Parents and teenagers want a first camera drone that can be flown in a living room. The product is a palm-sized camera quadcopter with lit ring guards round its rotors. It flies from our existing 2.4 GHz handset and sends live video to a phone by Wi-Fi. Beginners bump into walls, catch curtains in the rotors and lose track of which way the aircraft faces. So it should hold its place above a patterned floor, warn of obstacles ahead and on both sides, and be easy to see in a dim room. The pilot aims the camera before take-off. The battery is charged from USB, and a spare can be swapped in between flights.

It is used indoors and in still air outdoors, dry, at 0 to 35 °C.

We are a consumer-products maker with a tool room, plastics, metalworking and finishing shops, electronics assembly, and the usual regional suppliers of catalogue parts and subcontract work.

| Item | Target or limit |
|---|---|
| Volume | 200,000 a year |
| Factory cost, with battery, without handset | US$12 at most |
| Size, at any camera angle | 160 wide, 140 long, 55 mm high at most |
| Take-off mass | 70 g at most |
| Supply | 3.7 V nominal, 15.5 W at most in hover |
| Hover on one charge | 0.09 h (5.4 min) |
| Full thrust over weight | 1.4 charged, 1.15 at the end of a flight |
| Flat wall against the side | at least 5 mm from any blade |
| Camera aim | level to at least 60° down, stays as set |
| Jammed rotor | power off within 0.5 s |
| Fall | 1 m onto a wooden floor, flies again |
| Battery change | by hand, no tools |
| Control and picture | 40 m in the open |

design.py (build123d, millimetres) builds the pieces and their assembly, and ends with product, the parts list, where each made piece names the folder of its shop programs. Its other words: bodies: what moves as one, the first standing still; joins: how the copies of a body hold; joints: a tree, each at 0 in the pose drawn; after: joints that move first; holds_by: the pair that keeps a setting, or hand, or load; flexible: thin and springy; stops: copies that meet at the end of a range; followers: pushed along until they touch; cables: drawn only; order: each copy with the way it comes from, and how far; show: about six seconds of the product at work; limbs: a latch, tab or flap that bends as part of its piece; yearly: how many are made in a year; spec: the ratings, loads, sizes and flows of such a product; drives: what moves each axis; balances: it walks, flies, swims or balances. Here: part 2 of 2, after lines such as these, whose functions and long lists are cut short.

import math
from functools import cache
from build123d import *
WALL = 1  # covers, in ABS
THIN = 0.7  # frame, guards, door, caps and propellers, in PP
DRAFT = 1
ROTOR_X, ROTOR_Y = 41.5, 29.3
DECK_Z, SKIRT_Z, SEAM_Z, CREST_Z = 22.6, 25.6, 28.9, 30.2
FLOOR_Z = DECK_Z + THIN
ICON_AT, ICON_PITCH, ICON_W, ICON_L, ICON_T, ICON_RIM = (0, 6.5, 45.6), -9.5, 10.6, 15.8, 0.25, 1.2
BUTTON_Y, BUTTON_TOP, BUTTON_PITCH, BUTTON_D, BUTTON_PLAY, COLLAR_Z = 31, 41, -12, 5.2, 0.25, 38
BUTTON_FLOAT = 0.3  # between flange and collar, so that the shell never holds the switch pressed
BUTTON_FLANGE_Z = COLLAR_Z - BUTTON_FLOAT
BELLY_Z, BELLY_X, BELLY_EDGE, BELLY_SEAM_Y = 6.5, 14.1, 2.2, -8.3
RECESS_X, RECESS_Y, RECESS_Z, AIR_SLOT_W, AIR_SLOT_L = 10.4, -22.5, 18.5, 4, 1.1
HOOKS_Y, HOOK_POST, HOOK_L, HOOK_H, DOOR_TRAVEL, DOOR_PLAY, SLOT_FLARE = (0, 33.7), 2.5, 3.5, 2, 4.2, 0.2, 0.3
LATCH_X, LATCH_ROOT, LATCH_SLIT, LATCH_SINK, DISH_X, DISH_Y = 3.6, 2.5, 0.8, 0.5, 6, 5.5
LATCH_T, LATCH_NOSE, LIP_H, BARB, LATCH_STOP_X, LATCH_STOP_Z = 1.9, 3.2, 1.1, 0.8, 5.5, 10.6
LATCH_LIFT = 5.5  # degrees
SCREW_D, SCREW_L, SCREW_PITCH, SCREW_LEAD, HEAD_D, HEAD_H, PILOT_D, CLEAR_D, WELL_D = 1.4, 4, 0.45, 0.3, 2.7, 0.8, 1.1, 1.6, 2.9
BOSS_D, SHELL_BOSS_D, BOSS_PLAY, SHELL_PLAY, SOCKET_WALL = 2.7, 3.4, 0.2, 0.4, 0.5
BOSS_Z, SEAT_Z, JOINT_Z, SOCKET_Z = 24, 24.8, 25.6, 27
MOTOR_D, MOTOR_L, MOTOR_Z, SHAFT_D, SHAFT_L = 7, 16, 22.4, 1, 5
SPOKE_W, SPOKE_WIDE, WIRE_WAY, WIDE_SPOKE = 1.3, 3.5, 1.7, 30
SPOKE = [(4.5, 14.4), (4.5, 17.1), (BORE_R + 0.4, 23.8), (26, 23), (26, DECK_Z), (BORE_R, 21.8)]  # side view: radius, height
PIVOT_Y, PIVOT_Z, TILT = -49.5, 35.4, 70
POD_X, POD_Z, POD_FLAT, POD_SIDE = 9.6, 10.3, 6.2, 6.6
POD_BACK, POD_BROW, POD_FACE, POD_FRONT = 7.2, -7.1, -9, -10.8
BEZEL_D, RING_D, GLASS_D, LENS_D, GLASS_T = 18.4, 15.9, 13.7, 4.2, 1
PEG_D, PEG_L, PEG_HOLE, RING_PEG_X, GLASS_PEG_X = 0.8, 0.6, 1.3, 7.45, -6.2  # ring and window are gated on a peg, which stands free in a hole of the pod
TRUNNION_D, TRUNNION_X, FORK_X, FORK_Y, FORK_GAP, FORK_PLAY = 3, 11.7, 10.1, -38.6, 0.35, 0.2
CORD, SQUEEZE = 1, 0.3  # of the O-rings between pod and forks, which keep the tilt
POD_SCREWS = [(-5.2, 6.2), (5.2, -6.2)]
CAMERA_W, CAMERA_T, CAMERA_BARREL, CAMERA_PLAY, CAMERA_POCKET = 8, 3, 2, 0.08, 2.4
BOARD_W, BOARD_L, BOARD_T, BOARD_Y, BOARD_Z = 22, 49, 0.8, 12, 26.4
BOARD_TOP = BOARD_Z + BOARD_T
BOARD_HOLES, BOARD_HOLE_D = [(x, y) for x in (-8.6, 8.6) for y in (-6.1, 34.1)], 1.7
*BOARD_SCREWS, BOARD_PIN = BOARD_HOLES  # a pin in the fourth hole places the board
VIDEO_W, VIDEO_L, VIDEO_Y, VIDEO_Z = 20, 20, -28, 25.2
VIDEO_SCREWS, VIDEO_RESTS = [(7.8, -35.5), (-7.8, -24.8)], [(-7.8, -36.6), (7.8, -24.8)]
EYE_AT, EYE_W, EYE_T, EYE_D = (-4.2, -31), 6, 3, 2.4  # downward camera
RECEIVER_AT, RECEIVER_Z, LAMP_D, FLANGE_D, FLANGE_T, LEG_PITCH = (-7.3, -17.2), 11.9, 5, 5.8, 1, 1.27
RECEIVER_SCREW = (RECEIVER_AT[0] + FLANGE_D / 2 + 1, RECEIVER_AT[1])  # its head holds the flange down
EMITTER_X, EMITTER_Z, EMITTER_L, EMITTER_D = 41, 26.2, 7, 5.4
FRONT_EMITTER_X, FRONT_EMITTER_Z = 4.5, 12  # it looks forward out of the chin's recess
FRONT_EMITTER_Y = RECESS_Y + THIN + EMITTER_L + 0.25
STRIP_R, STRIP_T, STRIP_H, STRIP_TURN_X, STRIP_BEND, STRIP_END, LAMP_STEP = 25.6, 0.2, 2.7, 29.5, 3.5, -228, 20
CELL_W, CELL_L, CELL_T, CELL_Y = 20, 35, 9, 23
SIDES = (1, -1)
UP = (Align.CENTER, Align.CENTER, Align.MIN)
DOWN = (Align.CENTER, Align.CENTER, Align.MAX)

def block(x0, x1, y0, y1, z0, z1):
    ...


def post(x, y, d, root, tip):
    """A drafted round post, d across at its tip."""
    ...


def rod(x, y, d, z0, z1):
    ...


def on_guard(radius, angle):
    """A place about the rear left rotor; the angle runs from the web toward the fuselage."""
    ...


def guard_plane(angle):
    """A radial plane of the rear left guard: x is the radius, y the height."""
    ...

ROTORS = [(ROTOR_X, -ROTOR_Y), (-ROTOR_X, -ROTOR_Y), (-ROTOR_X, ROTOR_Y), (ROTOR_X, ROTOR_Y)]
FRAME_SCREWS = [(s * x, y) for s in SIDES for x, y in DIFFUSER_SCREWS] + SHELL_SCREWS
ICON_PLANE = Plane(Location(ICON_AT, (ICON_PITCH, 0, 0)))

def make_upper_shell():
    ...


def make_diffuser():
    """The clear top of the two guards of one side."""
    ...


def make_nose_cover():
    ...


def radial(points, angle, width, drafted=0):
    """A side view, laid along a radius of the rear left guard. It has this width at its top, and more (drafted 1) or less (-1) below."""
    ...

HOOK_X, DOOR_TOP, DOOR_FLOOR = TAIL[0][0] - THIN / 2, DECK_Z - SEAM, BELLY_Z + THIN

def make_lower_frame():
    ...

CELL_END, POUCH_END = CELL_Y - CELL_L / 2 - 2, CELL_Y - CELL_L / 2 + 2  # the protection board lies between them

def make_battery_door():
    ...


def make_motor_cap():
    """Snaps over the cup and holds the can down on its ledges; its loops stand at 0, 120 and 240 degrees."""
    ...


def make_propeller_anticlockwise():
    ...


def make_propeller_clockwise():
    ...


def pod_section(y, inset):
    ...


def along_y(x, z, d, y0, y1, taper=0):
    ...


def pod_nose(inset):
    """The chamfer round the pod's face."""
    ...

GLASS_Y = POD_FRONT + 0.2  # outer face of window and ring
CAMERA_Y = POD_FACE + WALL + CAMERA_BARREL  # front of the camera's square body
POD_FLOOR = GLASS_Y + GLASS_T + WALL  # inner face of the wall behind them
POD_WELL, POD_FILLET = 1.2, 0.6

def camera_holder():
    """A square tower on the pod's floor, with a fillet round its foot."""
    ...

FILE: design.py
def make_pod_body():
    with BuildPart() as pod:
        add(Solid.make_loft([pod_section(POD_FACE, 0.1), pod_section(0, 0), pod_section(POD_BACK, 0.08)], True) & pod_nose(0))
        add(along_y(0, 0, BEZEL_D - 0.1, POD_FRONT, POD_FACE + 0.5, -0.05))
        chamfer(pod.faces().sort_by(Axis.Y)[0].edges(), 0.3)
        add(Solid.make_cylinder(TRUNNION_D / 2, 2 * TRUNNION_X, Plane((-TRUNNION_X, 0, 0), z_dir=(1, 0, 0))))
        add(Solid.make_loft([pod_section(POD_FACE, WALL + 0.28), pod_section(POD_BACK + 1, WALL + 0.12)], True) & pod_nose(WALL), mode=Mode.SUBTRACT)
        add(along_y(0, 0, RING_D + 0.5, POD_FRONT, GLASS_Y + GLASS_T), mode=Mode.SUBTRACT)
        dish = along_y(0, 0, RING_D - 1, POD_FLOOR, POD_FACE + WALL + 0.3, -0.05)
        add(dish.fillet(POD_FILLET, dish.edges().group_by(Axis.Y)[0]), mode=Mode.SUBTRACT)
        # Holder of the camera, whose square pocket keeps the horizon level, and bosses for the back
        add(camera_holder())
        pocket = [(CAMERA_PLAY, 0), (CAMERA_PLAY, CAMERA_POCKET - 0.4), (CAMERA_PLAY + 0.6, CAMERA_POCKET + 0.05)]
        add(Solid.make_loft([Wire.make_rect(CAMERA_W + more, CAMERA_W + more, Plane.XZ.offset(-CAMERA_Y - deep)) for more, deep in pocket], True), mode=Mode.SUBTRACT)
        with BuildSketch(Plane.XZ.offset(-CAMERA_Y)):
            RectangleRounded(CAMERA_W - 1, CAMERA_W - 1, 1)
        extrude(amount=CAMERA_Y - POD_FLOOR, taper=DRAFT, mode=Mode.SUBTRACT)
        fillet(pod.edges(Select.LAST).group_by(Axis.Y)[0], POD_FILLET)
        add([along_y(0, 0, LENS_D + 0.2, POD_FRONT, 0), *(along_y(x, 0, PEG_HOLE, POD_FRONT, 0) for x in (RING_PEG_X, GLASS_PEG_X))], mode=Mode.SUBTRACT)
        for x, z in POD_SCREWS:
            boss = along_y(x, z, SHELL_BOSS_D + 0.1, POD_FACE, POD_BACK - POD_WELL, 0.15)
            tie = along_y(x + math.copysign(1.4, x), z + math.copysign(1.3, z), 2.2, POD_FACE, POD_BACK - POD_WELL, 0.15)
            add((boss + tie) & pod_nose(0.25))
            add(along_y(x, z, PILOT_D, POD_BACK - POD_WELL - SCREW_L + 0.3, POD_BACK), mode=Mode.SUBTRACT)
    return pod.part


def make_pod_back():
    with BuildPart() as back:
        add(Solid.make_loft([pod_section(POD_BACK, 0.08), pod_section(POD_BACK + WALL, 0.2)], True))
        # Two lips place it in the body, and a post holds the camera forward
        add([block(s * (POD_X - 1.5 * WALL - 0.2) - WALL / 2, s * (POD_X - 1.5 * WALL - 0.2) + WALL / 2, POD_BACK - 1.2, POD_BACK, -3.5, 3.5) for s in SIDES])
        add(along_y(0, 0, 1.6, CAMERA_Y + CAMERA_T, POD_BACK, -0.15))
        for x, z in POD_SCREWS:
            add(along_y(x, z, WELL_D + 1.4, POD_BACK - POD_WELL, POD_BACK))
            add([along_y(x, z, WELL_D, POD_BACK - POD_WELL + WALL, 12), along_y(x, z, CLEAR_D, 0, 12)], mode=Mode.SUBTRACT)
        add(block(-3, 3, 0, 12, -5.6, -4.4), mode=Mode.SUBTRACT)  # the flat cable leaves here
    return back.part


def make_lens_ring():
    with BuildPart() as ring:
        with BuildSketch():
            Circle(RING_D / 2)
            Circle(GLASS_D / 2 + 0.12, mode=Mode.SUBTRACT)
        extrude(amount=GLASS_T)
        add(post(RING_PEG_X, 0, PEG_D, GLASS_T, GLASS_T + PEG_L))
    return ring.part


def make_lens_window():
    with BuildPart() as window:
        with BuildSketch():
            Circle(GLASS_D / 2)
            Circle(LENS_D / 2 + 0.1, mode=Mode.SUBTRACT)
        extrude(amount=GLASS_T)
        add(post(GLASS_PEG_X, 0, PEG_D, GLASS_T, GLASS_T + PEG_L))
    return window.part


# ---------------------------------------------------------------- small pieces

def make_icon_window():
    with BuildPart() as film:
        with BuildSketch():
            RectangleRounded(ICON_W, ICON_L, 0.6)
        extrude(amount=ICON_T)
    return film.part


SWITCH_W, SWITCH_H, SWITCH_BODY, SWITCH_KNOB, SWITCH_TRAVEL = 6, 7, 3.5, 3.5, 0.25


def make_power_button():
    top = Plane(Location((0, 0, BUTTON_TOP), (BUTTON_PITCH, 0, 0)))
    with BuildPart() as button:
        add(post(0, 0, BUTTON_D - 0.1, BUTTON_FLANGE_Z - 0.1, 43))
        split(bisect_by=top, keep=Keep.BOTTOM)
        add(rod(0, 0, BUTTON_D + 2.2, BUTTON_FLANGE_Z - WALL, BUTTON_FLANGE_Z))
        add(block(-0.45, 0.45, -3.5, -2, BUTTON_FLANGE_Z, COLLAR_Z + 0.9))  # key
        add(post(0, 0, BUTTON_D - 2 * WALL, 36, 43).split(top.offset(-WALL - 0.2), Keep.BOTTOM), mode=Mode.SUBTRACT)
        add(post(0, 0, 1.6, BUTTON_TOP - 0.5, BOARD_TOP + SWITCH_H))
    return button.part


# Self-adhesive foam: width, length, thickness
CELL_PAD = (8, 14, 7)  # bears on the deck, and keeps the cell from rattling
BAROMETER_FOAM = (6, 6, 8)  # stuck to its seat in the shell; its bare, open face lies on the barometer and keeps the draught off it
CAMERA_PAD = (5, 5, 4)  # holds the downward camera in its pocket, under the video module
FOAM_CORNER = 0.5


def make_foam(width, length, thickness):
    with BuildPart() as foam:
        with BuildSketch():
            RectangleRounded(width, length, FOAM_CORNER)
        extrude(amount=thickness)
    return foam.part


# Places on the flight board, in the aircraft's x and y
POWER_AT, POWER_PITCH, POWER_HOLE = (0, -1.8), 2.6, 1.2  # the battery socket hangs under the board
BAROMETER_AT, FOAM_SEAT_D = (-8, 28.2), 4.8
FOAM_SEAT_Z = BOARD_TOP + BAROMETER_FOAM[2] + 0.3
SIGNAL_PITCH, SIGNAL_HOLE, VIDEO_PITCH, VIDEO_HOLE = 1.25, 0.5, 1.5, 0.7
CHIN_SOCKET_AT, VIDEO_SOCKET_AT, SIDE_SOCKET_AT = (0, -10.2), (0, -5.8), (8.7, 0.1)
MOTOR_PADS_X, MOTOR_PADS_Y = 9.7, {"front": (7.4, 9.6), "rear": (20.6, 18.4)}  # plus, minus
AERIAL_PAD, LEAD_HOLE = (9.7, 29.6), 0.7
PINS, CHIN_PINS, VIDEO_PINS = ([pitch * (k - (poles - 1) / 2) for k in range(poles)] for pitch, poles in ((SIGNAL_PITCH, 4), (SIGNAL_PITCH, 5), (VIDEO_PITCH, 4)))


def make_flight_board():
    """The bare board, about its middle."""
    leads = [(s * MOTOR_PADS_X, y) for s in SIDES for pair in MOTOR_PADS_Y.values() for y in pair] + [AERIAL_PAD]
    pins = [(s * SIDE_SOCKET_AT[0], SIDE_SOCKET_AT[1] + p) for s in SIDES for p in PINS] + [(CHIN_SOCKET_AT[0] + p, CHIN_SOCKET_AT[1]) for p in CHIN_PINS]
    video = [(VIDEO_SOCKET_AT[0] + p, VIDEO_SOCKET_AT[1]) for p in VIDEO_PINS]
    with BuildPart() as board:
        with BuildSketch():
            RectangleRounded(BOARD_W, BOARD_L, 1)
            for places, d in ((BOARD_HOLES, BOARD_HOLE_D), (leads, LEAD_HOLE), (pins, SIGNAL_HOLE), (video, VIDEO_HOLE), ([(s * POWER_PITCH / 2, POWER_AT[1]) for s in SIDES], POWER_HOLE)):
                with Locations(*[(x, y - BOARD_Y) for x, y in places]):
                    Circle(d / 2, mode=Mode.SUBTRACT)
        extrude(amount=BOARD_T)
    return board.part


# ---------------------------------------------------------------- bought parts

def make_screw():
    with BuildPart() as screw:
        with BuildSketch(Plane.XZ):
            with BuildLine():
                Polyline((0, -SCREW_L), (0.5, -SCREW_L), (SCREW_D / 2, SCREW_LEAD - SCREW_L), (SCREW_D / 2, 0), (HEAD_D / 2, 0), (HEAD_D / 2, 0.45), (0.95, HEAD_H), (0, HEAD_H), close=True)
            make_face()
        revolve()
        with BuildSketch(Plane.XY.offset(HEAD_H)):
            Rectangle(1.5, 0.35)
            Rectangle(0.35, 1.5)
        extrude(amount=-0.6, mode=Mode.SUBTRACT)
    return screw.part


def make_friction_ring():
    with BuildPart() as ring:
        Torus((TRUNNION_D + CORD) / 2, CORD / 2)
    return ring.part


def make_motor_can():
    with BuildPart() as can:
        Cylinder(MOTOR_D / 2, MOTOR_L, align=DOWN)
        fillet(can.edges().group_by(Axis.Z)[-1], 0.4)
        Cylinder(1.25, 0.5, align=UP)  # nose of the front bush
        with Locations((0, 0, -MOTOR_L)):
            Cylinder(MOTOR_D / 2 - 0.5, 0.4, align=UP, mode=Mode.SUBTRACT)  # the brush cap lies inside the rim
        with Locations((0, 0, 0.5)):
            Hole(SHAFT_D / 2 + 0.03, MOTOR_L - 1.5)
    return can.part


def make_motor_shaft():
    with BuildPart() as shaft:
        with Locations((0, 0, SHAFT_L)):
            Cylinder(SHAFT_D / 2, SHAFT_L + MOTOR_L - 3, align=DOWN)
        chamfer(shaft.edges().group_by(Axis.Z)[-1], 0.1)
    return shaft.part


def make_lamp_strip(end):
    """Front (-1) or rear (1) half of the flexible strip round both guards of the left side, as it stands in their channels.
    A half turn brings it to the other end of the right side. Its side-view lamps shine up into the diffuser."""
    start = math.degrees(math.asin((ROTOR_X - STRIP_TURN_X - STRIP_BEND) / (STRIP_R + STRIP_BEND)))
    turn_y, top = on_guard(STRIP_R + STRIP_BEND, start)[1], FLOOR_Z + STRIP_H
    lamp = [(STRIP_R, top - 0.9), (STRIP_R + 0.7, top - 0.9), (STRIP_R + 0.7, top - 0.05), (STRIP_R, top - 0.05)]
    with BuildPart() as strip:
        with BuildSketch(Plane.XY.offset(FLOOR_Z)):
            with BuildLine():
                Line((STRIP_TURN_X, 0), (STRIP_TURN_X, turn_y))
                TangentArc((STRIP_TURN_X, turn_y), on_guard(STRIP_R, start), tangent=(0, 1))
                ThreePointArc(*(on_guard(STRIP_R, angle) for angle in (start, -90, STRIP_END)))
            trace(line_width=STRIP_T)
        extrude(amount=STRIP_H, dir=(0, 0, 1))
        add([radial(lamp, -LAMP_STEP * k, 2) for k in range(12)])
        mirror(about=Plane.XZ)
        split(bisect_by=Plane((0, 0, 0), z_dir=(0, end, 0)))
    return strip.part


def make_infrared_emitter():
    """A 5 mm lamp in its black sleeve; it shines along +z."""
    with BuildPart() as emitter:
        Cylinder(EMITTER_D / 2, EMITTER_L, align=UP)
        with Locations((0, 0, EMITTER_L - 1)):
            Sphere(LAMP_D / 2 - 0.3)
        with Locations((0, LEG_PITCH, 0), (0, -LEG_PITCH, 0)):
            Box(0.5, 0.5, 3, align=DOWN)
    return emitter.part


def make_infrared_receiver():
    """Photodiode, amplifier and 38 kHz demodulator in a round 5 mm case."""
    with BuildPart() as receiver:
        Cylinder(FLANGE_D / 2, FLANGE_T, align=UP)
        Cylinder(LAMP_D / 2, 5.1, align=DOWN)
        with Locations((0, 0, -5.1)):
            Sphere(LAMP_D / 2 - 0.01)
        with Locations(*[(0, k * LEG_PITCH, FLANGE_T) for k in (-1, 0, 1)]):
            Box(0.5, 0.5, 3, align=UP)
    return receiver.part


def make_front_camera():
    """It looks along +z from the front of its square body."""
    with BuildPart() as camera:
        Box(CAMERA_W, CAMERA_W, CAMERA_T, align=DOWN)
        Cylinder(CAMERA_W / 2 - 0.85, CAMERA_BARREL - 0.2, align=UP)
        Cylinder(LENS_D / 2, CAMERA_Y - GLASS_Y - 0.4, align=UP)
    return camera.part


def make_camera_lens():
    with BuildPart() as lens:
        Cylinder(LENS_D / 2 - 0.7, 0.4, align=UP)
        fillet(lens.edges().group_by(Axis.Z)[-1], 0.35)
    return lens.part


def make_downward_camera():
    with BuildPart() as camera:
        Box(EYE_W, EYE_W, EYE_T, align=UP)
        Cylinder(EYE_D / 2, 0.6, align=DOWN)
    return camera.part


def make_video_module():
    with BuildPart() as module:
        with BuildSketch():
            RectangleRounded(VIDEO_W, VIDEO_L, 1)
            with Locations(*[(x, y - VIDEO_Y) for x, y in VIDEO_SCREWS]):
                Circle(CLEAR_D / 2, mode=Mode.SUBTRACT)
        extrude(amount=BOARD_T)
        with Locations((0.5, 1, BOARD_T)):
            Box(11, 10, 1.6, align=UP)  # shield can
        with Locations((0, -7.5, BOARD_T)):
            Box(9, 3, 1, align=UP)  # flat-cable socket of the front camera
        with Locations((EYE_AT[0], VIDEO_L / 2 - 2, BOARD_T)):
            Box(6, 3, 1, align=UP)  # and of the downward camera, whose cable comes round the rear edge
    return module.part


def make_cell():
    with BuildPart() as cell:
        Box(CELL_W, CELL_L - 4, CELL_T, align=UP)
        fillet(cell.edges().filter_by(Axis.Y), 2.4)
        fillet(cell.faces().sort_by(Axis.Y)[-1].edges(), 1)
        with Locations((0, -CELL_L / 2, CELL_T / 2)):
            Box(CELL_W - 1.5, 4, 5)  # protection board, under tape
    return cell.part


# Wire-to-board plugs: width, depth and height of the socket, height of its floor, poles' places, pin, height of the mated plug
SIGNAL_PLUG = (6.75, 3.2, 4.2, 1.2, PINS, 0.32, 5.4)  # 1.25 mm pitch, as Molex PicoBlade
CHIN_PLUG = (8, 3.2, 4.2, 1.2, CHIN_PINS, 0.32, 5.4)
VIDEO_PLUG = (7.5, 3.5, 4.5, 1.2, VIDEO_PINS, 0.5, 5.6)  # 1.5 mm pitch, as JST ZH: it fits no other socket of the board
POWER_PLUG = (6.4, 4, 6, 1.7, [-POWER_PITCH / 2, POWER_PITCH / 2], 1, 9)  # 1 mm banana pins, as BT2.0


def socket(width, depth, height, floor, poles, pin, mated):
    with BuildPart() as header:
        Box(width, depth, height, align=UP)
        with Locations((0, 0, floor)):
            Box(width - 1, depth - 1, height, align=UP, mode=Mode.SUBTRACT)
            with Locations((0, depth / 2, 0.8)):
                Box(1.2, 2, height, align=UP, mode=Mode.SUBTRACT)  # keyway
        with Locations(*[(x, 0, 0) for x in poles]):
            Cylinder(pin / 2, BOARD_T + 0.9, align=DOWN)
    return header.part


def plug(width, depth, height, floor, poles, pin, mated):
    with BuildPart() as housing:
        with Locations((0, 0, floor)):
            Box(width - 0.98, depth - 0.98, height - floor, align=UP)
            with Locations((0, depth / 2 - 0.4, 1)):
                Box(1, 0.6, height - floor - 1, align=UP)  # key
        with Locations((0, 0, height)):
            Box(width - 0.2, depth - 0.4, mated - height, align=UP)
    return housing.part


def make_switch_body():
    side = SWITCH_W / 2
    with BuildPart() as body:
        Box(SWITCH_W, SWITCH_W, SWITCH_BODY, align=UP)
        with Locations((0, 0, SWITCH_BODY - 0.8 - SWITCH_TRAVEL)):
            Cylinder(SWITCH_KNOB / 2 + 0.05, 2, align=UP, mode=Mode.SUBTRACT)
        with BuildSketch(Plane.XZ.offset(2.25), Plane.XZ.offset(-2.25)):
            with BuildLine():
                Polyline((side - 0.3, 1), (side - 0.3, 1.3), (side + 0.7, 1.3), (side + 0.7, 0.3), (side + 1.5, 0.3), (side + 1.5, 0), (side + 0.4, 0), (side + 0.4, 1), close=True)
            make_face()
            mirror(about=Plane.YZ)
        extrude(amount=0.35, both=True)
    return body.part


def make_switch_knob():
    with BuildPart() as knob:
        with Locations((0, 0, SWITCH_H)):
            Cylinder(SWITCH_KNOB / 2, SWITCH_H - SWITCH_BODY + 0.8, align=DOWN)
        chamfer(knob.faces().sort_by(Axis.Z)[-1].edges(), 0.15)
    return knob.part


# ---------------------------------------------------------------- assembly

ROTOR_NAMES = ["front left", "front right", "rear right", "rear left"]
BLADE_ANGLES = [42, 132, 44, 135]
PIVOT = Location((0, PIVOT_Y, PIVOT_Z))
FORWARD, BACKWARD, OVER = (90, 0, 0), (-90, 0, 0), (180, 0, 0)  # turns that point a part's +z to the nose, the tail, the floor
VIDEO_PLACE = Location((*VIDEO_SOCKET_AT, BOARD_TOP))
SIGNAL_PLACES = [Location((s * SIDE_SOCKET_AT[0], SIDE_SOCKET_AT[1], BOARD_TOP), (0, 0, 90 * s)) for s in SIDES]
CHIN_PLACE, POWER_PLACE = Location((*CHIN_SOCKET_AT, BOARD_TOP)), Location((*POWER_AT, BOARD_Z), OVER)
CELL_Z = DOOR_FLOOR

if __name__ == "__main__":
    diffuser, cap, red_cap = make_diffuser(), make_motor_cap(), make_motor_cap()
    screw, emitter = make_screw(), make_infrared_emitter()
    can, shaft, reverse_can, reverse_shaft = make_motor_can(), make_motor_shaft(), make_motor_can(), make_motor_shaft()
    clockwise, anticlockwise = make_propeller_clockwise(), make_propeller_anticlockwise()
    signal_socket, signal_plug, friction_ring = socket(*SIGNAL_PLUG), plug(*SIGNAL_PLUG), make_friction_ring()
    assembly = Compound(children=[
        Location() * make_lower_frame(),  # Lower frame-1
        Location() * make_upper_shell(),  # Upper shell-1
        Location() * make_nose_cover(),  # Nose cover-1
        *[Location((0, 0, 0), (0, 0, turn)) * diffuser for turn in (0, 180)],  # Guard diffuser

        Location() * make_battery_door(),  # Battery door-1
        *[Location((x, y, MOTOR_Z)) * can for x, y in ROTORS[::2]],  # Motor can
        *[Location((x, y, MOTOR_Z)) * shaft for x, y in ROTORS[::2]],  # Motor shaft
        *[Location((x, y, MOTOR_Z)) * reverse_can for x, y in ROTORS[1::2]],  # Reverse motor can
        *[Location((x, y, MOTOR_Z)) * reverse_shaft for x, y in ROTORS[1::2]],  # Reverse motor shaft
        *[Location((x, y, 0), (0, 0, 60 * (x > 0))) * cap for x, y in ROTORS[:2]],  # Front motor cap
        *[Location((x, y, 0), (0, 0, 60 * (x > 0))) * red_cap for x, y in ROTORS[2:]],  # Rear motor cap
        *[Location((*ROTORS[k], 0), (0, 0, BLADE_ANGLES[k])) * clockwise for k in (0, 2)],  # Clockwise propeller
        *[Location((*ROTORS[k], 0), (0, 0, BLADE_ANGLES[k])) * anticlockwise for k in (1, 3)],  # Anticlockwise propeller
        PIVOT * make_pod_body(),  # Pod body-1
        PIVOT * make_pod_back(),  # Pod back-1
        *[PIVOT * Location((s * (POD_X + CORD / 2), 0, 0), (0, 90, 0)) * friction_ring for s in SIDES],  # Friction ring
        PIVOT * Location((0, GLASS_Y, 0), BACKWARD) * make_lens_ring(),  # Lens ring-1
        PIVOT * Location((0, GLASS_Y, 0), BACKWARD) * make_lens_window(),  # Lens window-1
        PIVOT * Location((0, CAMERA_Y, 0), FORWARD) * make_front_camera(),  # Front camera-1
        PIVOT * Location((0, GLASS_Y + 0.4, 0), FORWARD) * make_camera_lens(),  # Camera lens-1
        ICON_PLANE.location * make_icon_window(),  # Icon window-1
        Location((0, BUTTON_Y, 0)) * make_power_button(),  # Power button-1
        Location((0, BOARD_Y, BOARD_Z)) * make_flight_board(),  # Flight board-1
        Location((0, BUTTON_Y, BOARD_TOP)) * make_switch_body(),  # Switch body-1
        Location((0, BUTTON_Y, BOARD_TOP)) * make_switch_knob(),  # Switch knob-1
        Location((*BAROMETER_AT, FOAM_SEAT_Z), OVER) * make_foam(*BAROMETER_FOAM),  # Barometer foam-1
        *[place * signal_socket for place in SIGNAL_PLACES],  # Signal socket
        *[place * signal_plug for place in SIGNAL_PLACES],  # Signal plug
        VIDEO_PLACE * socket(*VIDEO_PLUG),  # Video socket-1
        VIDEO_PLACE * plug(*VIDEO_PLUG),  # Video plug-1
        CHIN_PLACE * socket(*CHIN_PLUG),  # Sensor socket-1
        CHIN_PLACE * plug(*CHIN_PLUG),  # Sensor plug-1
        POWER_PLACE * socket(*POWER_PLUG),  # Battery socket-1
        POWER_PLACE * plug(*POWER_PLUG),  # Battery plug-1
        Location((0, CELL_Y, CELL_Z)) * make_cell(),  # Cell-1
        Location((0, CELL_Y, CELL_Z + CELL_T)) * make_foam(*CELL_PAD),  # Cell pad-1
        Location((0, VIDEO_Y, VIDEO_Z)) * make_video_module(),  # Video module-1
        Location((*EYE_AT, RECESS_Z + THIN)) * make_downward_camera(),  # Downward camera-1
        Location((*EYE_AT, RECESS_Z + THIN + EYE_T)) * make_foam(*CAMERA_PAD),  # Camera pad-1
        Location((*RECEIVER_AT, RECEIVER_Z)) * make_infrared_receiver(),  # Infrared receiver-1
        *[Location((s * EMITTER_X, 0, EMITTER_Z), (0, 90 * s, 0)) * emitter for s in SIDES],  # Infrared emitter
        Location((FRONT_EMITTER_X, FRONT_EMITTER_Y, FRONT_EMITTER_Z), (90, 0, 90)) * emitter,  # Infrared emitter-3
        Location() * make_lamp_strip(-1),  # Left front lamp strip-1
        Location() * make_lamp_strip(1),  # Left rear lamp strip-1
        Location((0, 0, 0), (0, 0, 180)) * make_lamp_strip(1),  # Right front lamp strip-1
        Location((0, 0, 0), (0, 0, 180)) * make_lamp_strip(-1),  # Right rear lamp strip-1
        *[Location((x, y, SEAT_Z), OVER) * screw for x, y in FRAME_SCREWS],  # Frame screw
        *[Location((x, y, BOARD_TOP)) * screw for x, y in BOARD_SCREWS],  # Board screw
        *[Location((x, y, VIDEO_Z + BOARD_T)) * screw for x, y in VIDEO_SCREWS],  # Video screw
        *[PIVOT * Location((x, POD_BACK - POD_WELL + WALL, z), BACKWARD) * screw for x, z in POD_SCREWS],  # Pod screw
        Location((*RECEIVER_SCREW, RECEIVER_Z + FLANGE_T)) * screw,  # Receiver screw-1
    ])


def copies(piece, count):
    return [f"{piece}-{k + 1}" for k in range(count)]


def lay(corners, radius, bodies=("frame", "frame")):
    """Points and headings of a lead that runs straight between its corners and turns at them with this radius."""
    points = [Vector(*c) for c in corners]
    ways = [(b - a).normalized() for a, b in zip(points, points[1:])]
    run = [(points[0], ways[0])]
    for corner, before, after in zip(points[1:], ways, ways[1:]):
        back = radius * math.tan(math.radians(before.get_angle(after)) / 2)
        if (corner - before * back - run[-1][0]).dot(before) > 0.2:
            run.append((corner - before * back, before))
        run.append((corner + after * back, after))
    if (points[-1] - run[-1][0]).length < 0.2:
        run.pop()
    run.append((points[-1], ways[-1]))
    return [[bodies[k >= len(run) / 2], [round(v, 2) for v in p], [round(v, 3) for v in w]] for k, (p, w) in enumerate(run)]


def lead(d, colour, corners, bodies=("frame", "frame"), radius=None):
    return {"d": d, "finish": f"{colour} plastic", "through": lay(corners, radius or 3.1 * d, bodies)}


def motor_lead(x, y, pole):
    """From the brush cap up the cup's slot, under the wide spoke and through the deck to the board."""
    sx, sy, plane = math.copysign(1, x), math.copysign(1, y), guard_plane(WIDE_SPOKE)
    under = SPOKE[1][1] - THIN - 0.5
    start = [(-0.6, MOTOR_Z - MOTOR_L + 0.4, 2.5 * pole - 1.25), (-0.6, 4, 2.5 * pole - 1.25)]
    channel = [(r, z, 0.8 * pole - 0.4) for r, z in [(4.55, 4), (4.55, under), (23.4, DECK_Z - 0.5), (28.6, DECK_Z - 0.5), (28.6, 27.5 + 0.9 * pole)]]
    way = [plane.from_local_coords(point) for point in start + channel]
    pad = MOTOR_PADS_Y["front" if y < 0 else "rear"][pole]
    over = [(17, 5.6 + 0.9 * pole if y < 0 else 9 - 1.2 * pole, 29.5 + 0.9 * pole), (MOTOR_PADS_X, pad, 30 + 0.9 * pole), (MOTOR_PADS_X, pad, BOARD_TOP)]
    colours = ("red", "blue") if sx * sy < 0 else ("white", "black")
    return lead(0.8, colours[pole], [(sx * p.X, sy * p.Y, p.Z) for p in way] + [(sx * a, b, c) for a, b, c in over])


def side_leads(s):
    """From a side plug to the lamp strip (inner poles) and the infrared emitter (outer poles). The right side is the left one turned round; red is plus."""
    x, y, top = s * SIDE_SOCKET_AT[0], SIDE_SOCKET_AT[1], PLUG_TOP
    poles = [s * p for p in PINS]
    arch = lambda p: [(x, y + p, top), (x, y + p, top + 2.4), (s * 12.6, y + p, top + 2.4)]
    strip = [lead(0.5, c, arch(p) + [(s * 19, p, 25.2), (s * STRIP_TURN_X, p, 25.2)]) for c, p in zip(("red", "blue"), poles[1:3])]
    emitter = [lead(0.5, c, arch(p) + [(s * 17.5, p * 1.2, 27.2), (s * 29, p * 1.3, 27.2), (s * 34, p * 1.3, 27.2), (s * (EMITTER_X - 4.5), p * 0.68, EMITTER_Z), (s * (EMITTER_X - 3), p * 0.68, EMITTER_Z)]) for c, p in zip(("red", "white"), poles[::3])]
    return strip + emitter


def chin_leads():
    """From the sensor plug down in front of the board, to the receiver's three legs and the front emitter's two."""
    (x, y), ahead, legs = RECEIVER_AT, CHIN_SOCKET_AT[1] - 3.3, FRONT_EMITTER_Y + 3
    arch = lambda p, low: [(p, CHIN_SOCKET_AT[1], PLUG_TOP), (p, CHIN_SOCKET_AT[1], PLUG_TOP + 2), (p, ahead, PLUG_TOP + 2), (p, ahead, low)]
    receiver = [lead(0.5, c, arch(p, 19.6 - 0.7 * k) + [(x, y - (k - 1) * LEG_PITCH, 19.6 - 0.7 * k), (x, y - (k - 1) * LEG_PITCH, RECEIVER_Z + 4)]) for k, (c, p) in enumerate(zip(("yellow", "black", "red"), CHIN_PINS))]
    emitter = [lead(0.5, c, arch(p, 22) + [(FRONT_EMITTER_X + s * LEG_PITCH, legs + 1.6, 17), (FRONT_EMITTER_X + s * LEG_PITCH, legs + 1.6, FRONT_EMITTER_Z), (FRONT_EMITTER_X + s * LEG_PITCH, legs, FRONT_EMITTER_Z)])
               for c, p, s in zip(("red", "white"), CHIN_PINS[3:], (-1, 1))]
    return receiver + emitter


def battery_lead(s):
    """From the cell to its plug, with a loop beside the cell so that it can be plugged in with the door off."""
    x, y, low, plug_end = s * POWER_PITCH / 2, POWER_AT[1], CELL_Z + 3.2, BOARD_Z - POWER_PLUG[-1]
    side, under = s * (CELL_W / 2 + 2.2), plug_end - 4.5
    loop = [(s * 3.3, CELL_END, low), (s * 3.3, CELL_END - 4.5, low), (side, CELL_END - 4.5, low), (side, 18, low), (side, 18, low + 11), (side, y, under)]
    return lead(1.4, "red" if s > 0 else "black", loop + [(x, y, under), (x, y, plug_end)], ("door", "frame"))


VIDEO_TOP, VIDEO_REAR = VIDEO_Z + BOARD_T, VIDEO_Y + VIDEO_L / 2
PLUG_TOP, VIDEO_PLUG_TOP = BOARD_TOP + SIGNAL_PLUG[-1], BOARD_TOP + VIDEO_PLUG[-1]
CAMERA_BACK = PIVOT_Y + CAMERA_Y + CAMERA_T
GREY, BLACK, COLOURLESS, RED = "#9c9fa0 plastic", "#1c1c1e plastic", "#eef3f5 clear plastic", "#e23b32 clear plastic"
MOTOR, REVERSE_MOTOR = (f"coreless motor 7 x 16, shaft 1 x 5, 3.7 V, 55000 rpm, 0.75 ohm, 1.9 A, {hand}"  # the fast winding; its leads count with the can
                        for hand in ("clockwise, red and blue leads", "anticlockwise, white and black leads"))
SWITCH = "tactile switch 6 x 6 x 7, surface mount, 1.6 N"
CAMERA = "camera module 8 x 8, 1080p, with lens and flat cable, 3.3 V 0.2 W"
SCREW = {"bought": f"thread-forming screw for plastics PB {SCREW_D} x {SCREW_L}, pan head, cross recess, flat end", "material": "steel", "finish": "nickel",
         "threads": [{"male": True, "d": SCREW_D, "pitch": -SCREW_PITCH, "from": [0, 0, 0], "to": [0, 0, -SCREW_L]}]}
CANS, SHAFTS = ([f"{kind} {part}-{k}" for k in (1, 2) for kind in ("Motor", "Reverse motor")] for part in ("can", "shaft"))
CAPS = copies("Front motor cap", 2) + copies("Rear motor cap", 2)
PROPELLERS = ["Clockwise propeller-1", "Anticlockwise propeller-1", "Clockwise propeller-2", "Anticlockwise propeller-2"]
FROM_ABOVE, FROM_BELOW = {"from": [0, 0, 1], "travel": 40}, {"from": [0, 0, -1], "travel": 30}
FROM_AHEAD, FROM_BEHIND = {"from": [0, -1, 0], "travel": 10}, {"from": [0, 1, 0], "travel": 25}


def rotors(turns):
    return {f"{name} rotor": 360 * turns * (1 if k % 2 else -1) for k, name in enumerate(ROTOR_NAMES)}


product = {
    "name": "Camera quadcopter with lit ring guards",
    "yearly": 200000,
    "pieces": {
        "Lower frame": {"folder": "lower_frame", "material": "PP", "finish": "#85888a plastic"},  # takes the knocks, and fills thinner than ABS
        "Upper shell": {"folder": "upper_shell", "material": "ABS", "finish": GREY},
        "Nose cover": {"folder": "nose_cover", "material": "ABS", "finish": GREY},
        "Guard diffuser": {"folder": "guard_diffuser", "material": "PP", "finish": COLOURLESS},  # clarified
        "Battery door": {"folder": "battery_door", "material": "PP", "finish": "#85888a plastic"},
        "Front motor cap": {"folder": "motor_cap", "material": "PP", "finish": "#85888a plastic"},
        "Rear motor cap": {"folder": "motor_cap", "material": "PP", "finish": RED},
        "Clockwise propeller": {"folder": "propeller_clockwise", "material": "PP", "finish": BLACK},
        "Anticlockwise propeller": {"folder": "propeller_anticlockwise", "material": "PP", "finish": BLACK},
        "Pod body": {"folder": "pod_body", "material": "ABS", "finish": "#2a2a2c plastic"},
        "Pod back": {"folder": "pod_back", "material": "ABS", "finish": "#2a2a2c plastic"},
        "Lens ring": {"folder": "lens_ring", "material": "ABS", "finish": "chrome"},
        "Lens window": {"folder": "lens_window", "material": "acrylic", "finish": "#0c0c0e plastic"},
        "Icon window": {"folder": "icon_window", "material": "PET", "finish": "#262628 plastic"},  # printed in white: keep fingers, hair and eyes away from the rotors
        "Power button": {"folder": "power_button", "material": "ABS", "finish": GREY},
        "Flight board": {"folder": "flight_board", "material": "FR4", "finish": "green"},
        "Barometer foam": {"folder": "barometer_foam", "material": "foam", "finish": "black foam"},
        "Camera pad": {"folder": "camera_pad", "material": "foam", "finish": "black foam"},
        "Cell pad": {"folder": "cell_pad", "material": "foam", "finish": "black foam"},
        "Motor can": {"bought": MOTOR, "material": "steel, nickel plated", "finish": "nickel", "grams": 2.7},
        "Motor shaft": {"bought": MOTOR, "material": "stainless steel", "finish": "steel", "grams": 0.15},
        "Reverse motor can": {"bought": REVERSE_MOTOR, "material": "steel, nickel plated", "finish": "nickel", "grams": 2.7},
        "Reverse motor shaft": {"bought": REVERSE_MOTOR, "material": "stainless steel", "finish": "steel", "grams": 0.15},
        "Front camera": {"bought": CAMERA, "material": "plastic", "finish": "#3a3a3c plastic", "grams": 0.4},
        "Camera lens": {"bought": CAMERA, "material": "glass", "finish": "#a02828 plastic", "grams": 0.01},
        "Downward camera": {"bought": "optical-flow camera module 6 x 6, with 25 mm of flat cable, 3.3 V 0.1 W", "material": "plastic", "finish": "black plastic", "grams": 0.2},
        "Video module": {"bought": "Wi-Fi video module 2.4 GHz, two camera inputs, 3.7 V 0.9 W", "material": "FR4", "finish": "#1f7a45 plastic", "grams": 1.3},
        "Infrared emitter": {"bought": "infrared LED 5 mm, 940 nm, 1.4 V 100 mA, in a black sleeve", "material": "epoxy", "finish": "black plastic", "grams": 0.3},
        "Infrared receiver": {"bought": "infrared receiver module 38 kHz, 940 nm, round black 5 mm case, three legs, 2.7 to 5.5 V", "material": "epoxy", "finish": "black plastic", "grams": 0.25},
        # Each side has one strip, drawn as two halves for its two colours
        **{f"{side} {end} lamp strip": {"bought": f"flexible LED strip 2.7 mm, printed {side[0]}, 12 blue side-view lamps ahead and 12 red ones behind, with resistors, 3.7 V 0.4 W",
                                        "material": "polyimide", "finish": f"{colour} plastic", "grams": 0.2, "flexible": True}
           for side in ("Left", "Right") for end, colour in (("front", "#58c4ff"), ("rear", "#ff4a40"))},
        "Cell": {"bought": "lithium polymer pouch cell 902035, 3.7 V, 450 mAh, 25 C, 50 C in bursts, with a 16 A protection board and a thermistor on it", "material": "foil pouch, lithium polymer", "finish": "silver foil", "grams": 11},
        "Battery socket": {"bought": "2-pole board socket BT2.0, 1 mm banana pins, keyed, 9 A, 15 A in bursts", "material": "PA66", "finish": "white plastic", "grams": 0.12},
        "Battery plug": {"bought": "2-pole lead plug BT2.0, keyed, 9 A, 15 A in bursts", "material": "PA66", "finish": "white plastic", "grams": 0.1},
        "Signal socket": {"bought": "4-pole board socket, 1.25 mm pitch, keyed, 1 A", "material": "PA66", "finish": "#efe8d5 plastic", "grams": 0.08},
        "Signal plug": {"bought": "4-pole crimp plug, 1.25 mm pitch, keyed, 1 A", "material": "PA66", "finish": "white plastic", "grams": 0.06},
        "Video socket": {"bought": "4-pole board socket JST B4B-ZR, 1.5 mm pitch, keyed, 1 A", "material": "PA66", "finish": "#efe8d5 plastic", "grams": 0.12},
        "Video plug": {"bought": "4-pole crimp plug JST ZHR-4, 1.5 mm pitch, keyed, 1 A", "material": "PA66", "finish": "white plastic", "grams": 0.08},
        "Sensor socket": {"bought": "5-pole board socket, 1.25 mm pitch, keyed, 1 A", "material": "PA66", "finish": "#efe8d5 plastic", "grams": 0.1},
        "Sensor plug": {"bought": "5-pole crimp plug, 1.25 mm pitch, keyed, 1 A", "material": "PA66", "finish": "white plastic", "grams": 0.07},
        "Switch body": {"bought": SWITCH, "material": "pa6", "finish": "black plastic", "grams": 0.25},
        "Switch knob": {"bought": SWITCH, "material": "pom", "finish": "black plastic", "grams": 0.06},
        "Friction ring": {"bought": f"ORING {TRUNNION_D}x{CORD}"},
        "Frame screw": SCREW, "Board screw": SCREW, "Video screw": SCREW, "Pod screw": SCREW, "Receiver screw": SCREW,
    },
    "bodies": {
        "frame": ["Lower frame-1"],
        **{f"{name} propeller": [SHAFTS[k], PROPELLERS[k]] for k, name in enumerate(ROTOR_NAMES)},
        "pod": ["Pod body-1", "Pod back-1", "Lens ring-1", "Lens window-1", "Front camera-1", "Camera lens-1", *copies("Pod screw", 2), *copies("Friction ring", 2)],
        "button": ["Power button-1"],
        "knob": ["Switch knob-1"],
        "door": ["Battery door-1", "Cell-1", "Cell pad-1"],
    },
    "joins": [
        *[[can, "Lower frame-1", "press"] for can in CANS],
        *[[cap, "Lower frame-1", "snap"] for cap in CAPS],
        *[[propeller, shaft, "press"] for propeller, shaft in zip(PROPELLERS, SHAFTS)],
        ["Infrared emitter-3", "Lower frame-1", "snap"],
        ["Lens ring-1", "Pod body-1", "glue"], ["Lens window-1", "Pod body-1", "glue"], ["Front camera-1", "Pod body-1", "glue"], ["Camera lens-1", "Front camera-1", "glue"],
        ["Icon window-1", "Upper shell-1", "glue"],
        ["Camera pad-1", "Downward camera-1", "glue"],
        *[[part, "Flight board-1", "solder"] for part in ("Switch body-1", "Battery socket-1", "Sensor socket-1", "Video socket-1", *copies("Signal socket", 2))],
        # The plugs hold by their sprung contacts, and pull out by hand
        *[[f"Signal plug-{k}", f"Signal socket-{k}", "press"] for k in (1, 2)], *[[f"{kind} plug-1", f"{kind} socket-1", "press"] for kind in ("Video", "Sensor", "Battery")],
        ["Barometer foam-1", "Upper shell-1", "glue"], ["Cell pad-1", "Cell-1", "glue"],
        ["Cell-1", "Battery door-1", "snap"],
    ],
    "joints": [
        *[{"name": f"{name} rotor", "type": "hinge", "on": "frame", "moves": f"{name} propeller", "at": [x, y, MOTOR_Z], "axis": [0, 0, 1]} for name, (x, y) in zip(ROTOR_NAMES, ROTORS)],
        {"name": "camera tilt", "type": "hinge", "on": "frame", "moves": "pod", "at": [0, PIVOT_Y, PIVOT_Z], "axis": [1, 0, 0], "range": [0, TILT], "holds_by": ["Friction ring-1", "Lower frame-1"]},
        {"name": "power button", "type": "slide", "on": "frame", "moves": "button", "at": [0, BUTTON_Y, COLLAR_Z], "axis": [0, 0, -1], "range": [-BUTTON_FLOAT, SWITCH_TRAVEL], "holds_by": ["Power button-1", "Switch knob-1"]},  # it rests on the switch, whose spring brings it back
        {"name": "switch", "type": "slide", "on": "frame", "moves": "knob", "at": [0, BUTTON_Y, BOARD_TOP + SWITCH_H], "axis": [0, 0, -1], "range": [0, SWITCH_TRAVEL]},
        # At the end of its slide the door is taken off downward
        {"name": "door", "type": "slide", "on": "frame", "moves": "door", "at": [0, CELL_Y, DECK_Z], "axis": [0, 1, 0], "range": [0, DOOR_TRAVEL], "after": {"latch": LATCH_LIFT}, "holds_by": ["Battery door-1", "Lower frame-1"]},
    ],
    "followers": [{"joint": "switch", "between": ["Switch knob-1", "Power button-1"], "toward": -1}],
    "limbs": [{"name": "latch", "of": "Battery door-1", "box": [[-LATCH_X - 0.3, -12, 5], [LATCH_X + 0.3, LATCH_ROOT, 10]], "at": [0, LATCH_ROOT, BELLY_Z + LATCH_SINK + LATCH_T / 2], "axis": [-1, 0, 0], "range": [0, LATCH_LIFT]}],
    "stops": [
        {"joint": "camera tilt", "at": 0, "between": ["Pod back-1", "Lower frame-1"]}, {"joint": "camera tilt", "at": TILT, "between": ["Pod body-1", "Lower frame-1"]},
        {"joint": "power button", "at": -BUTTON_FLOAT, "between": ["Power button-1", "Upper shell-1"]}, {"joint": "switch", "at": SWITCH_TRAVEL, "between": ["Switch knob-1", "Switch body-1"]},
        *[{"joint": "door", "at": end, "between": ["Battery door-1", "Lower frame-1"]} for end in (0, DOOR_TRAVEL)],
    ],
    # A propeller gives 25 g for 1.15 mN m at 33000 rpm. At 59 g a rotor hovers at 25400 rpm, 0.68 mN m and 1.15 A on 2.6 V.
    # With 0.08 ohm in cell, protection, plug and shunt, the four lift 1.6 x the weight on a full cell, 1.4 x at half charge (3.8 V) and 1.3 x at 3.6 V.
    "drives": [{"joint": f"{name} rotor", "by": [CANS[k], SHAFTS[k]], "rated": 0.0008, "peak": 0.0025, "speed": 55000 * 6} for k, name in enumerate(ROTOR_NAMES)],
    "balances": True,
    # Rails: VBAT, 3.7 V from the cell through the battery plug; +3V0 from U5, 40 mA, for controller, radio, gyro and barometer.
    # SENSOR_SUPPLY, 1 mA from +3V0 through Q10, for current amplifier and infrared receiver; it is off while the aircraft is.
    # In hover the motors are on for 3/4 of each pulse, so the cell gives 4 A (15 W) with all else, for 5.7 minutes; at full throttle 7.7 A. It is charged outside, on a USB lead.
    # Motors, 1.9 A each and 3.9 A for a moment: Q1 to Q4 with D1 to D4, by two leads soldered to M1 to M4. The controller reads the total at the shunt R16, through the amplifier U6:
    # it shortens the pulses above 9 A, and cuts all four when a jammed rotor has drawn 2 A more than its throttle accounts for during 0.2 s.
    # Lamp strips, 0.1 A each: Q5, by the inner poles of J3 and J4. Infrared emitters, 50 mA in 38 kHz bursts: left, right and front in turn from Q7 to Q9,
    # by the outer poles of J3 and J4 and by J5. The infrared receiver, on J5, hears the echo; the emitter that is on tells its side.
    # Video module, 0.3 A: Q6 and the serial port, by J2; both cameras hang on it by their flat cables. The button wakes the controller, or has it cut all drives.
    "cables": [
        *[motor_lead(x, y, pole) for x, y in ROTORS for pole in (0, 1)],
        *side_leads(1), *side_leads(-1),
        *[lead(0.5, c, [(p, VIDEO_SOCKET_AT[1], VIDEO_PLUG_TOP), (p, VIDEO_SOCKET_AT[1], PLUG_TOP + 4), (p + 4, VIDEO_Y + 8.5, PLUG_TOP + 4), (p + 4, VIDEO_Y + 8.5, VIDEO_TOP)]) for c, p in zip(("black", "blue", "yellow", "red"), VIDEO_PINS)],
        *chin_leads(),
        *[battery_lead(s) for s in SIDES],
        lead(0.2, "orange", [(0, CAMERA_BACK, PIVOT_Z - 3), (0, PIVOT_Y + 3, PIVOT_Z - 5), (0, PIVOT_Y + POD_BACK + 3, PIVOT_Z - 5), (0, -37.5, 43), (0, -31, 43), (0, -33, 31), (0, -39.5, 28.5), (0, -39.5, VIDEO_TOP + 0.5), (0, VIDEO_Y - 9, VIDEO_TOP + 0.5)], ("pod", "frame"), 1),
        lead(0.2, "orange", [(EYE_AT[0], y, z) for y, z in ((EYE_AT[1] + EYE_W / 2, 21.8), (VIDEO_REAR + 3.4, 21.8), (VIDEO_REAR + 3.4, VIDEO_TOP + 0.5), (VIDEO_REAR - 0.5, VIDEO_TOP + 0.5))], radius=2),
        lead(0.7, "white", [(*AERIAL_PAD, BOARD_TOP), (*AERIAL_PAD, 33), (4, 8, 38)]),
        lead(0.7, "grey", [(7.8, VIDEO_Y, VIDEO_TOP), (7.8, VIDEO_Y, 39), (7.8, VIDEO_Y + 18, 41)]),
    ],
    "order": [
        {"put": ["Lower frame-1"]},
        *[{"put": [can, shaft], **FROM_ABOVE} for can, shaft in zip(CANS, SHAFTS)],
        {"put": CAPS, **FROM_ABOVE},
        {"put": [f"{side} {end} lamp strip-1" for side in ("Left", "Right") for end in ("front", "rear")], **FROM_ABOVE},
        {"put": [*copies("Infrared emitter", 3), "Infrared receiver-1", "Downward camera-1"], **FROM_ABOVE},
        {"put": ["Camera pad-1", "Receiver screw-1"], **FROM_ABOVE},
        {"put": ["Video module-1"], **FROM_ABOVE},
        {"put": copies("Video screw", 2), **FROM_ABOVE},  # then the downward camera's cable is folded over the module's edge into its socket
        {"group": "board", "steps": [
            {"put": ["Flight board-1"]},
            {"put": ["Switch body-1", "Switch knob-1"], **FROM_ABOVE},
            {"put": [*copies("Signal socket", 2), "Video socket-1", "Sensor socket-1"], **FROM_ABOVE},
            {"put": ["Battery socket-1"], **FROM_BELOW}]},
        {"put": ["@board"], **FROM_ABOVE},
        {"put": copies("Board screw", len(BOARD_SCREWS)), **FROM_ABOVE},  # then the motor leads are soldered from above, at the board's open edges
        {"put": [*copies("Signal plug", 2), "Video plug-1", "Sensor plug-1"], **FROM_ABOVE},
        {"group": "pod", "steps": [
            {"put": ["Pod body-1"]},
            {"put": ["Front camera-1", "Camera lens-1"], **FROM_BEHIND},
            {"put": ["Pod back-1"], **FROM_BEHIND},
            {"put": copies("Pod screw", 2), **FROM_BEHIND},
            {"put": ["Lens window-1"], **FROM_AHEAD},
            {"put": ["Lens ring-1"], **FROM_AHEAD},
            *[{"put": [ring], "from": [s, 0, 0], "travel": 5} for ring, s in zip(copies("Friction ring", 2), SIDES)]]},
        {"put": ["@pod"], **FROM_ABOVE},
        {"put": ["Nose cover-1"], **FROM_ABOVE},
        {"group": "shell", "steps": [
            {"put": ["Upper shell-1"]},
            {"put": ["Icon window-1"], **FROM_ABOVE},
            {"put": ["Power button-1", "Barometer foam-1"], **FROM_BELOW}]},
        {"put": ["@shell"], **FROM_ABOVE},
        {"put": copies("Guard diffuser", 2), **FROM_ABOVE},
        {"put": copies("Frame screw", len(FRAME_SCREWS)), **FROM_BELOW},
        {"put": PROPELLERS, **FROM_ABOVE},
        {"put": ["Battery plug-1"], **FROM_BELOW},  # it comes on the cell's leads
        {"group": "battery", "steps": [
            {"put": ["Battery door-1"]},
            {"put": ["Cell-1"], **FROM_ABOVE},
            {"put": ["Cell pad-1"], **FROM_ABOVE}]},
        {"put": ["@battery"], "path": [[0, DOOR_TRAVEL, 0], [0, 0, -30]]},
    ],
    "show": [
        {"move": {"camera tilt": 60}, "seconds": 0.7},
        {"move": {"camera tilt": 15}, "seconds": 0.5},
        {"move": {"power button": SWITCH_TRAVEL}, "seconds": 0.3},
        {"move": {"power button": 0}, "light": True, "seconds": 0.3},
        {"move": rotors(2), "seconds": 1},
        {"move": rotors(12), "seconds": 3, "steady": True},
        {"move": rotors(13), "seconds": 0.5},
    ],
    "spec": {"size": [140, 114, 51], "grams": 52, "volts": 3.7, "watts": 15.5, "run_hours": 0.09},
}
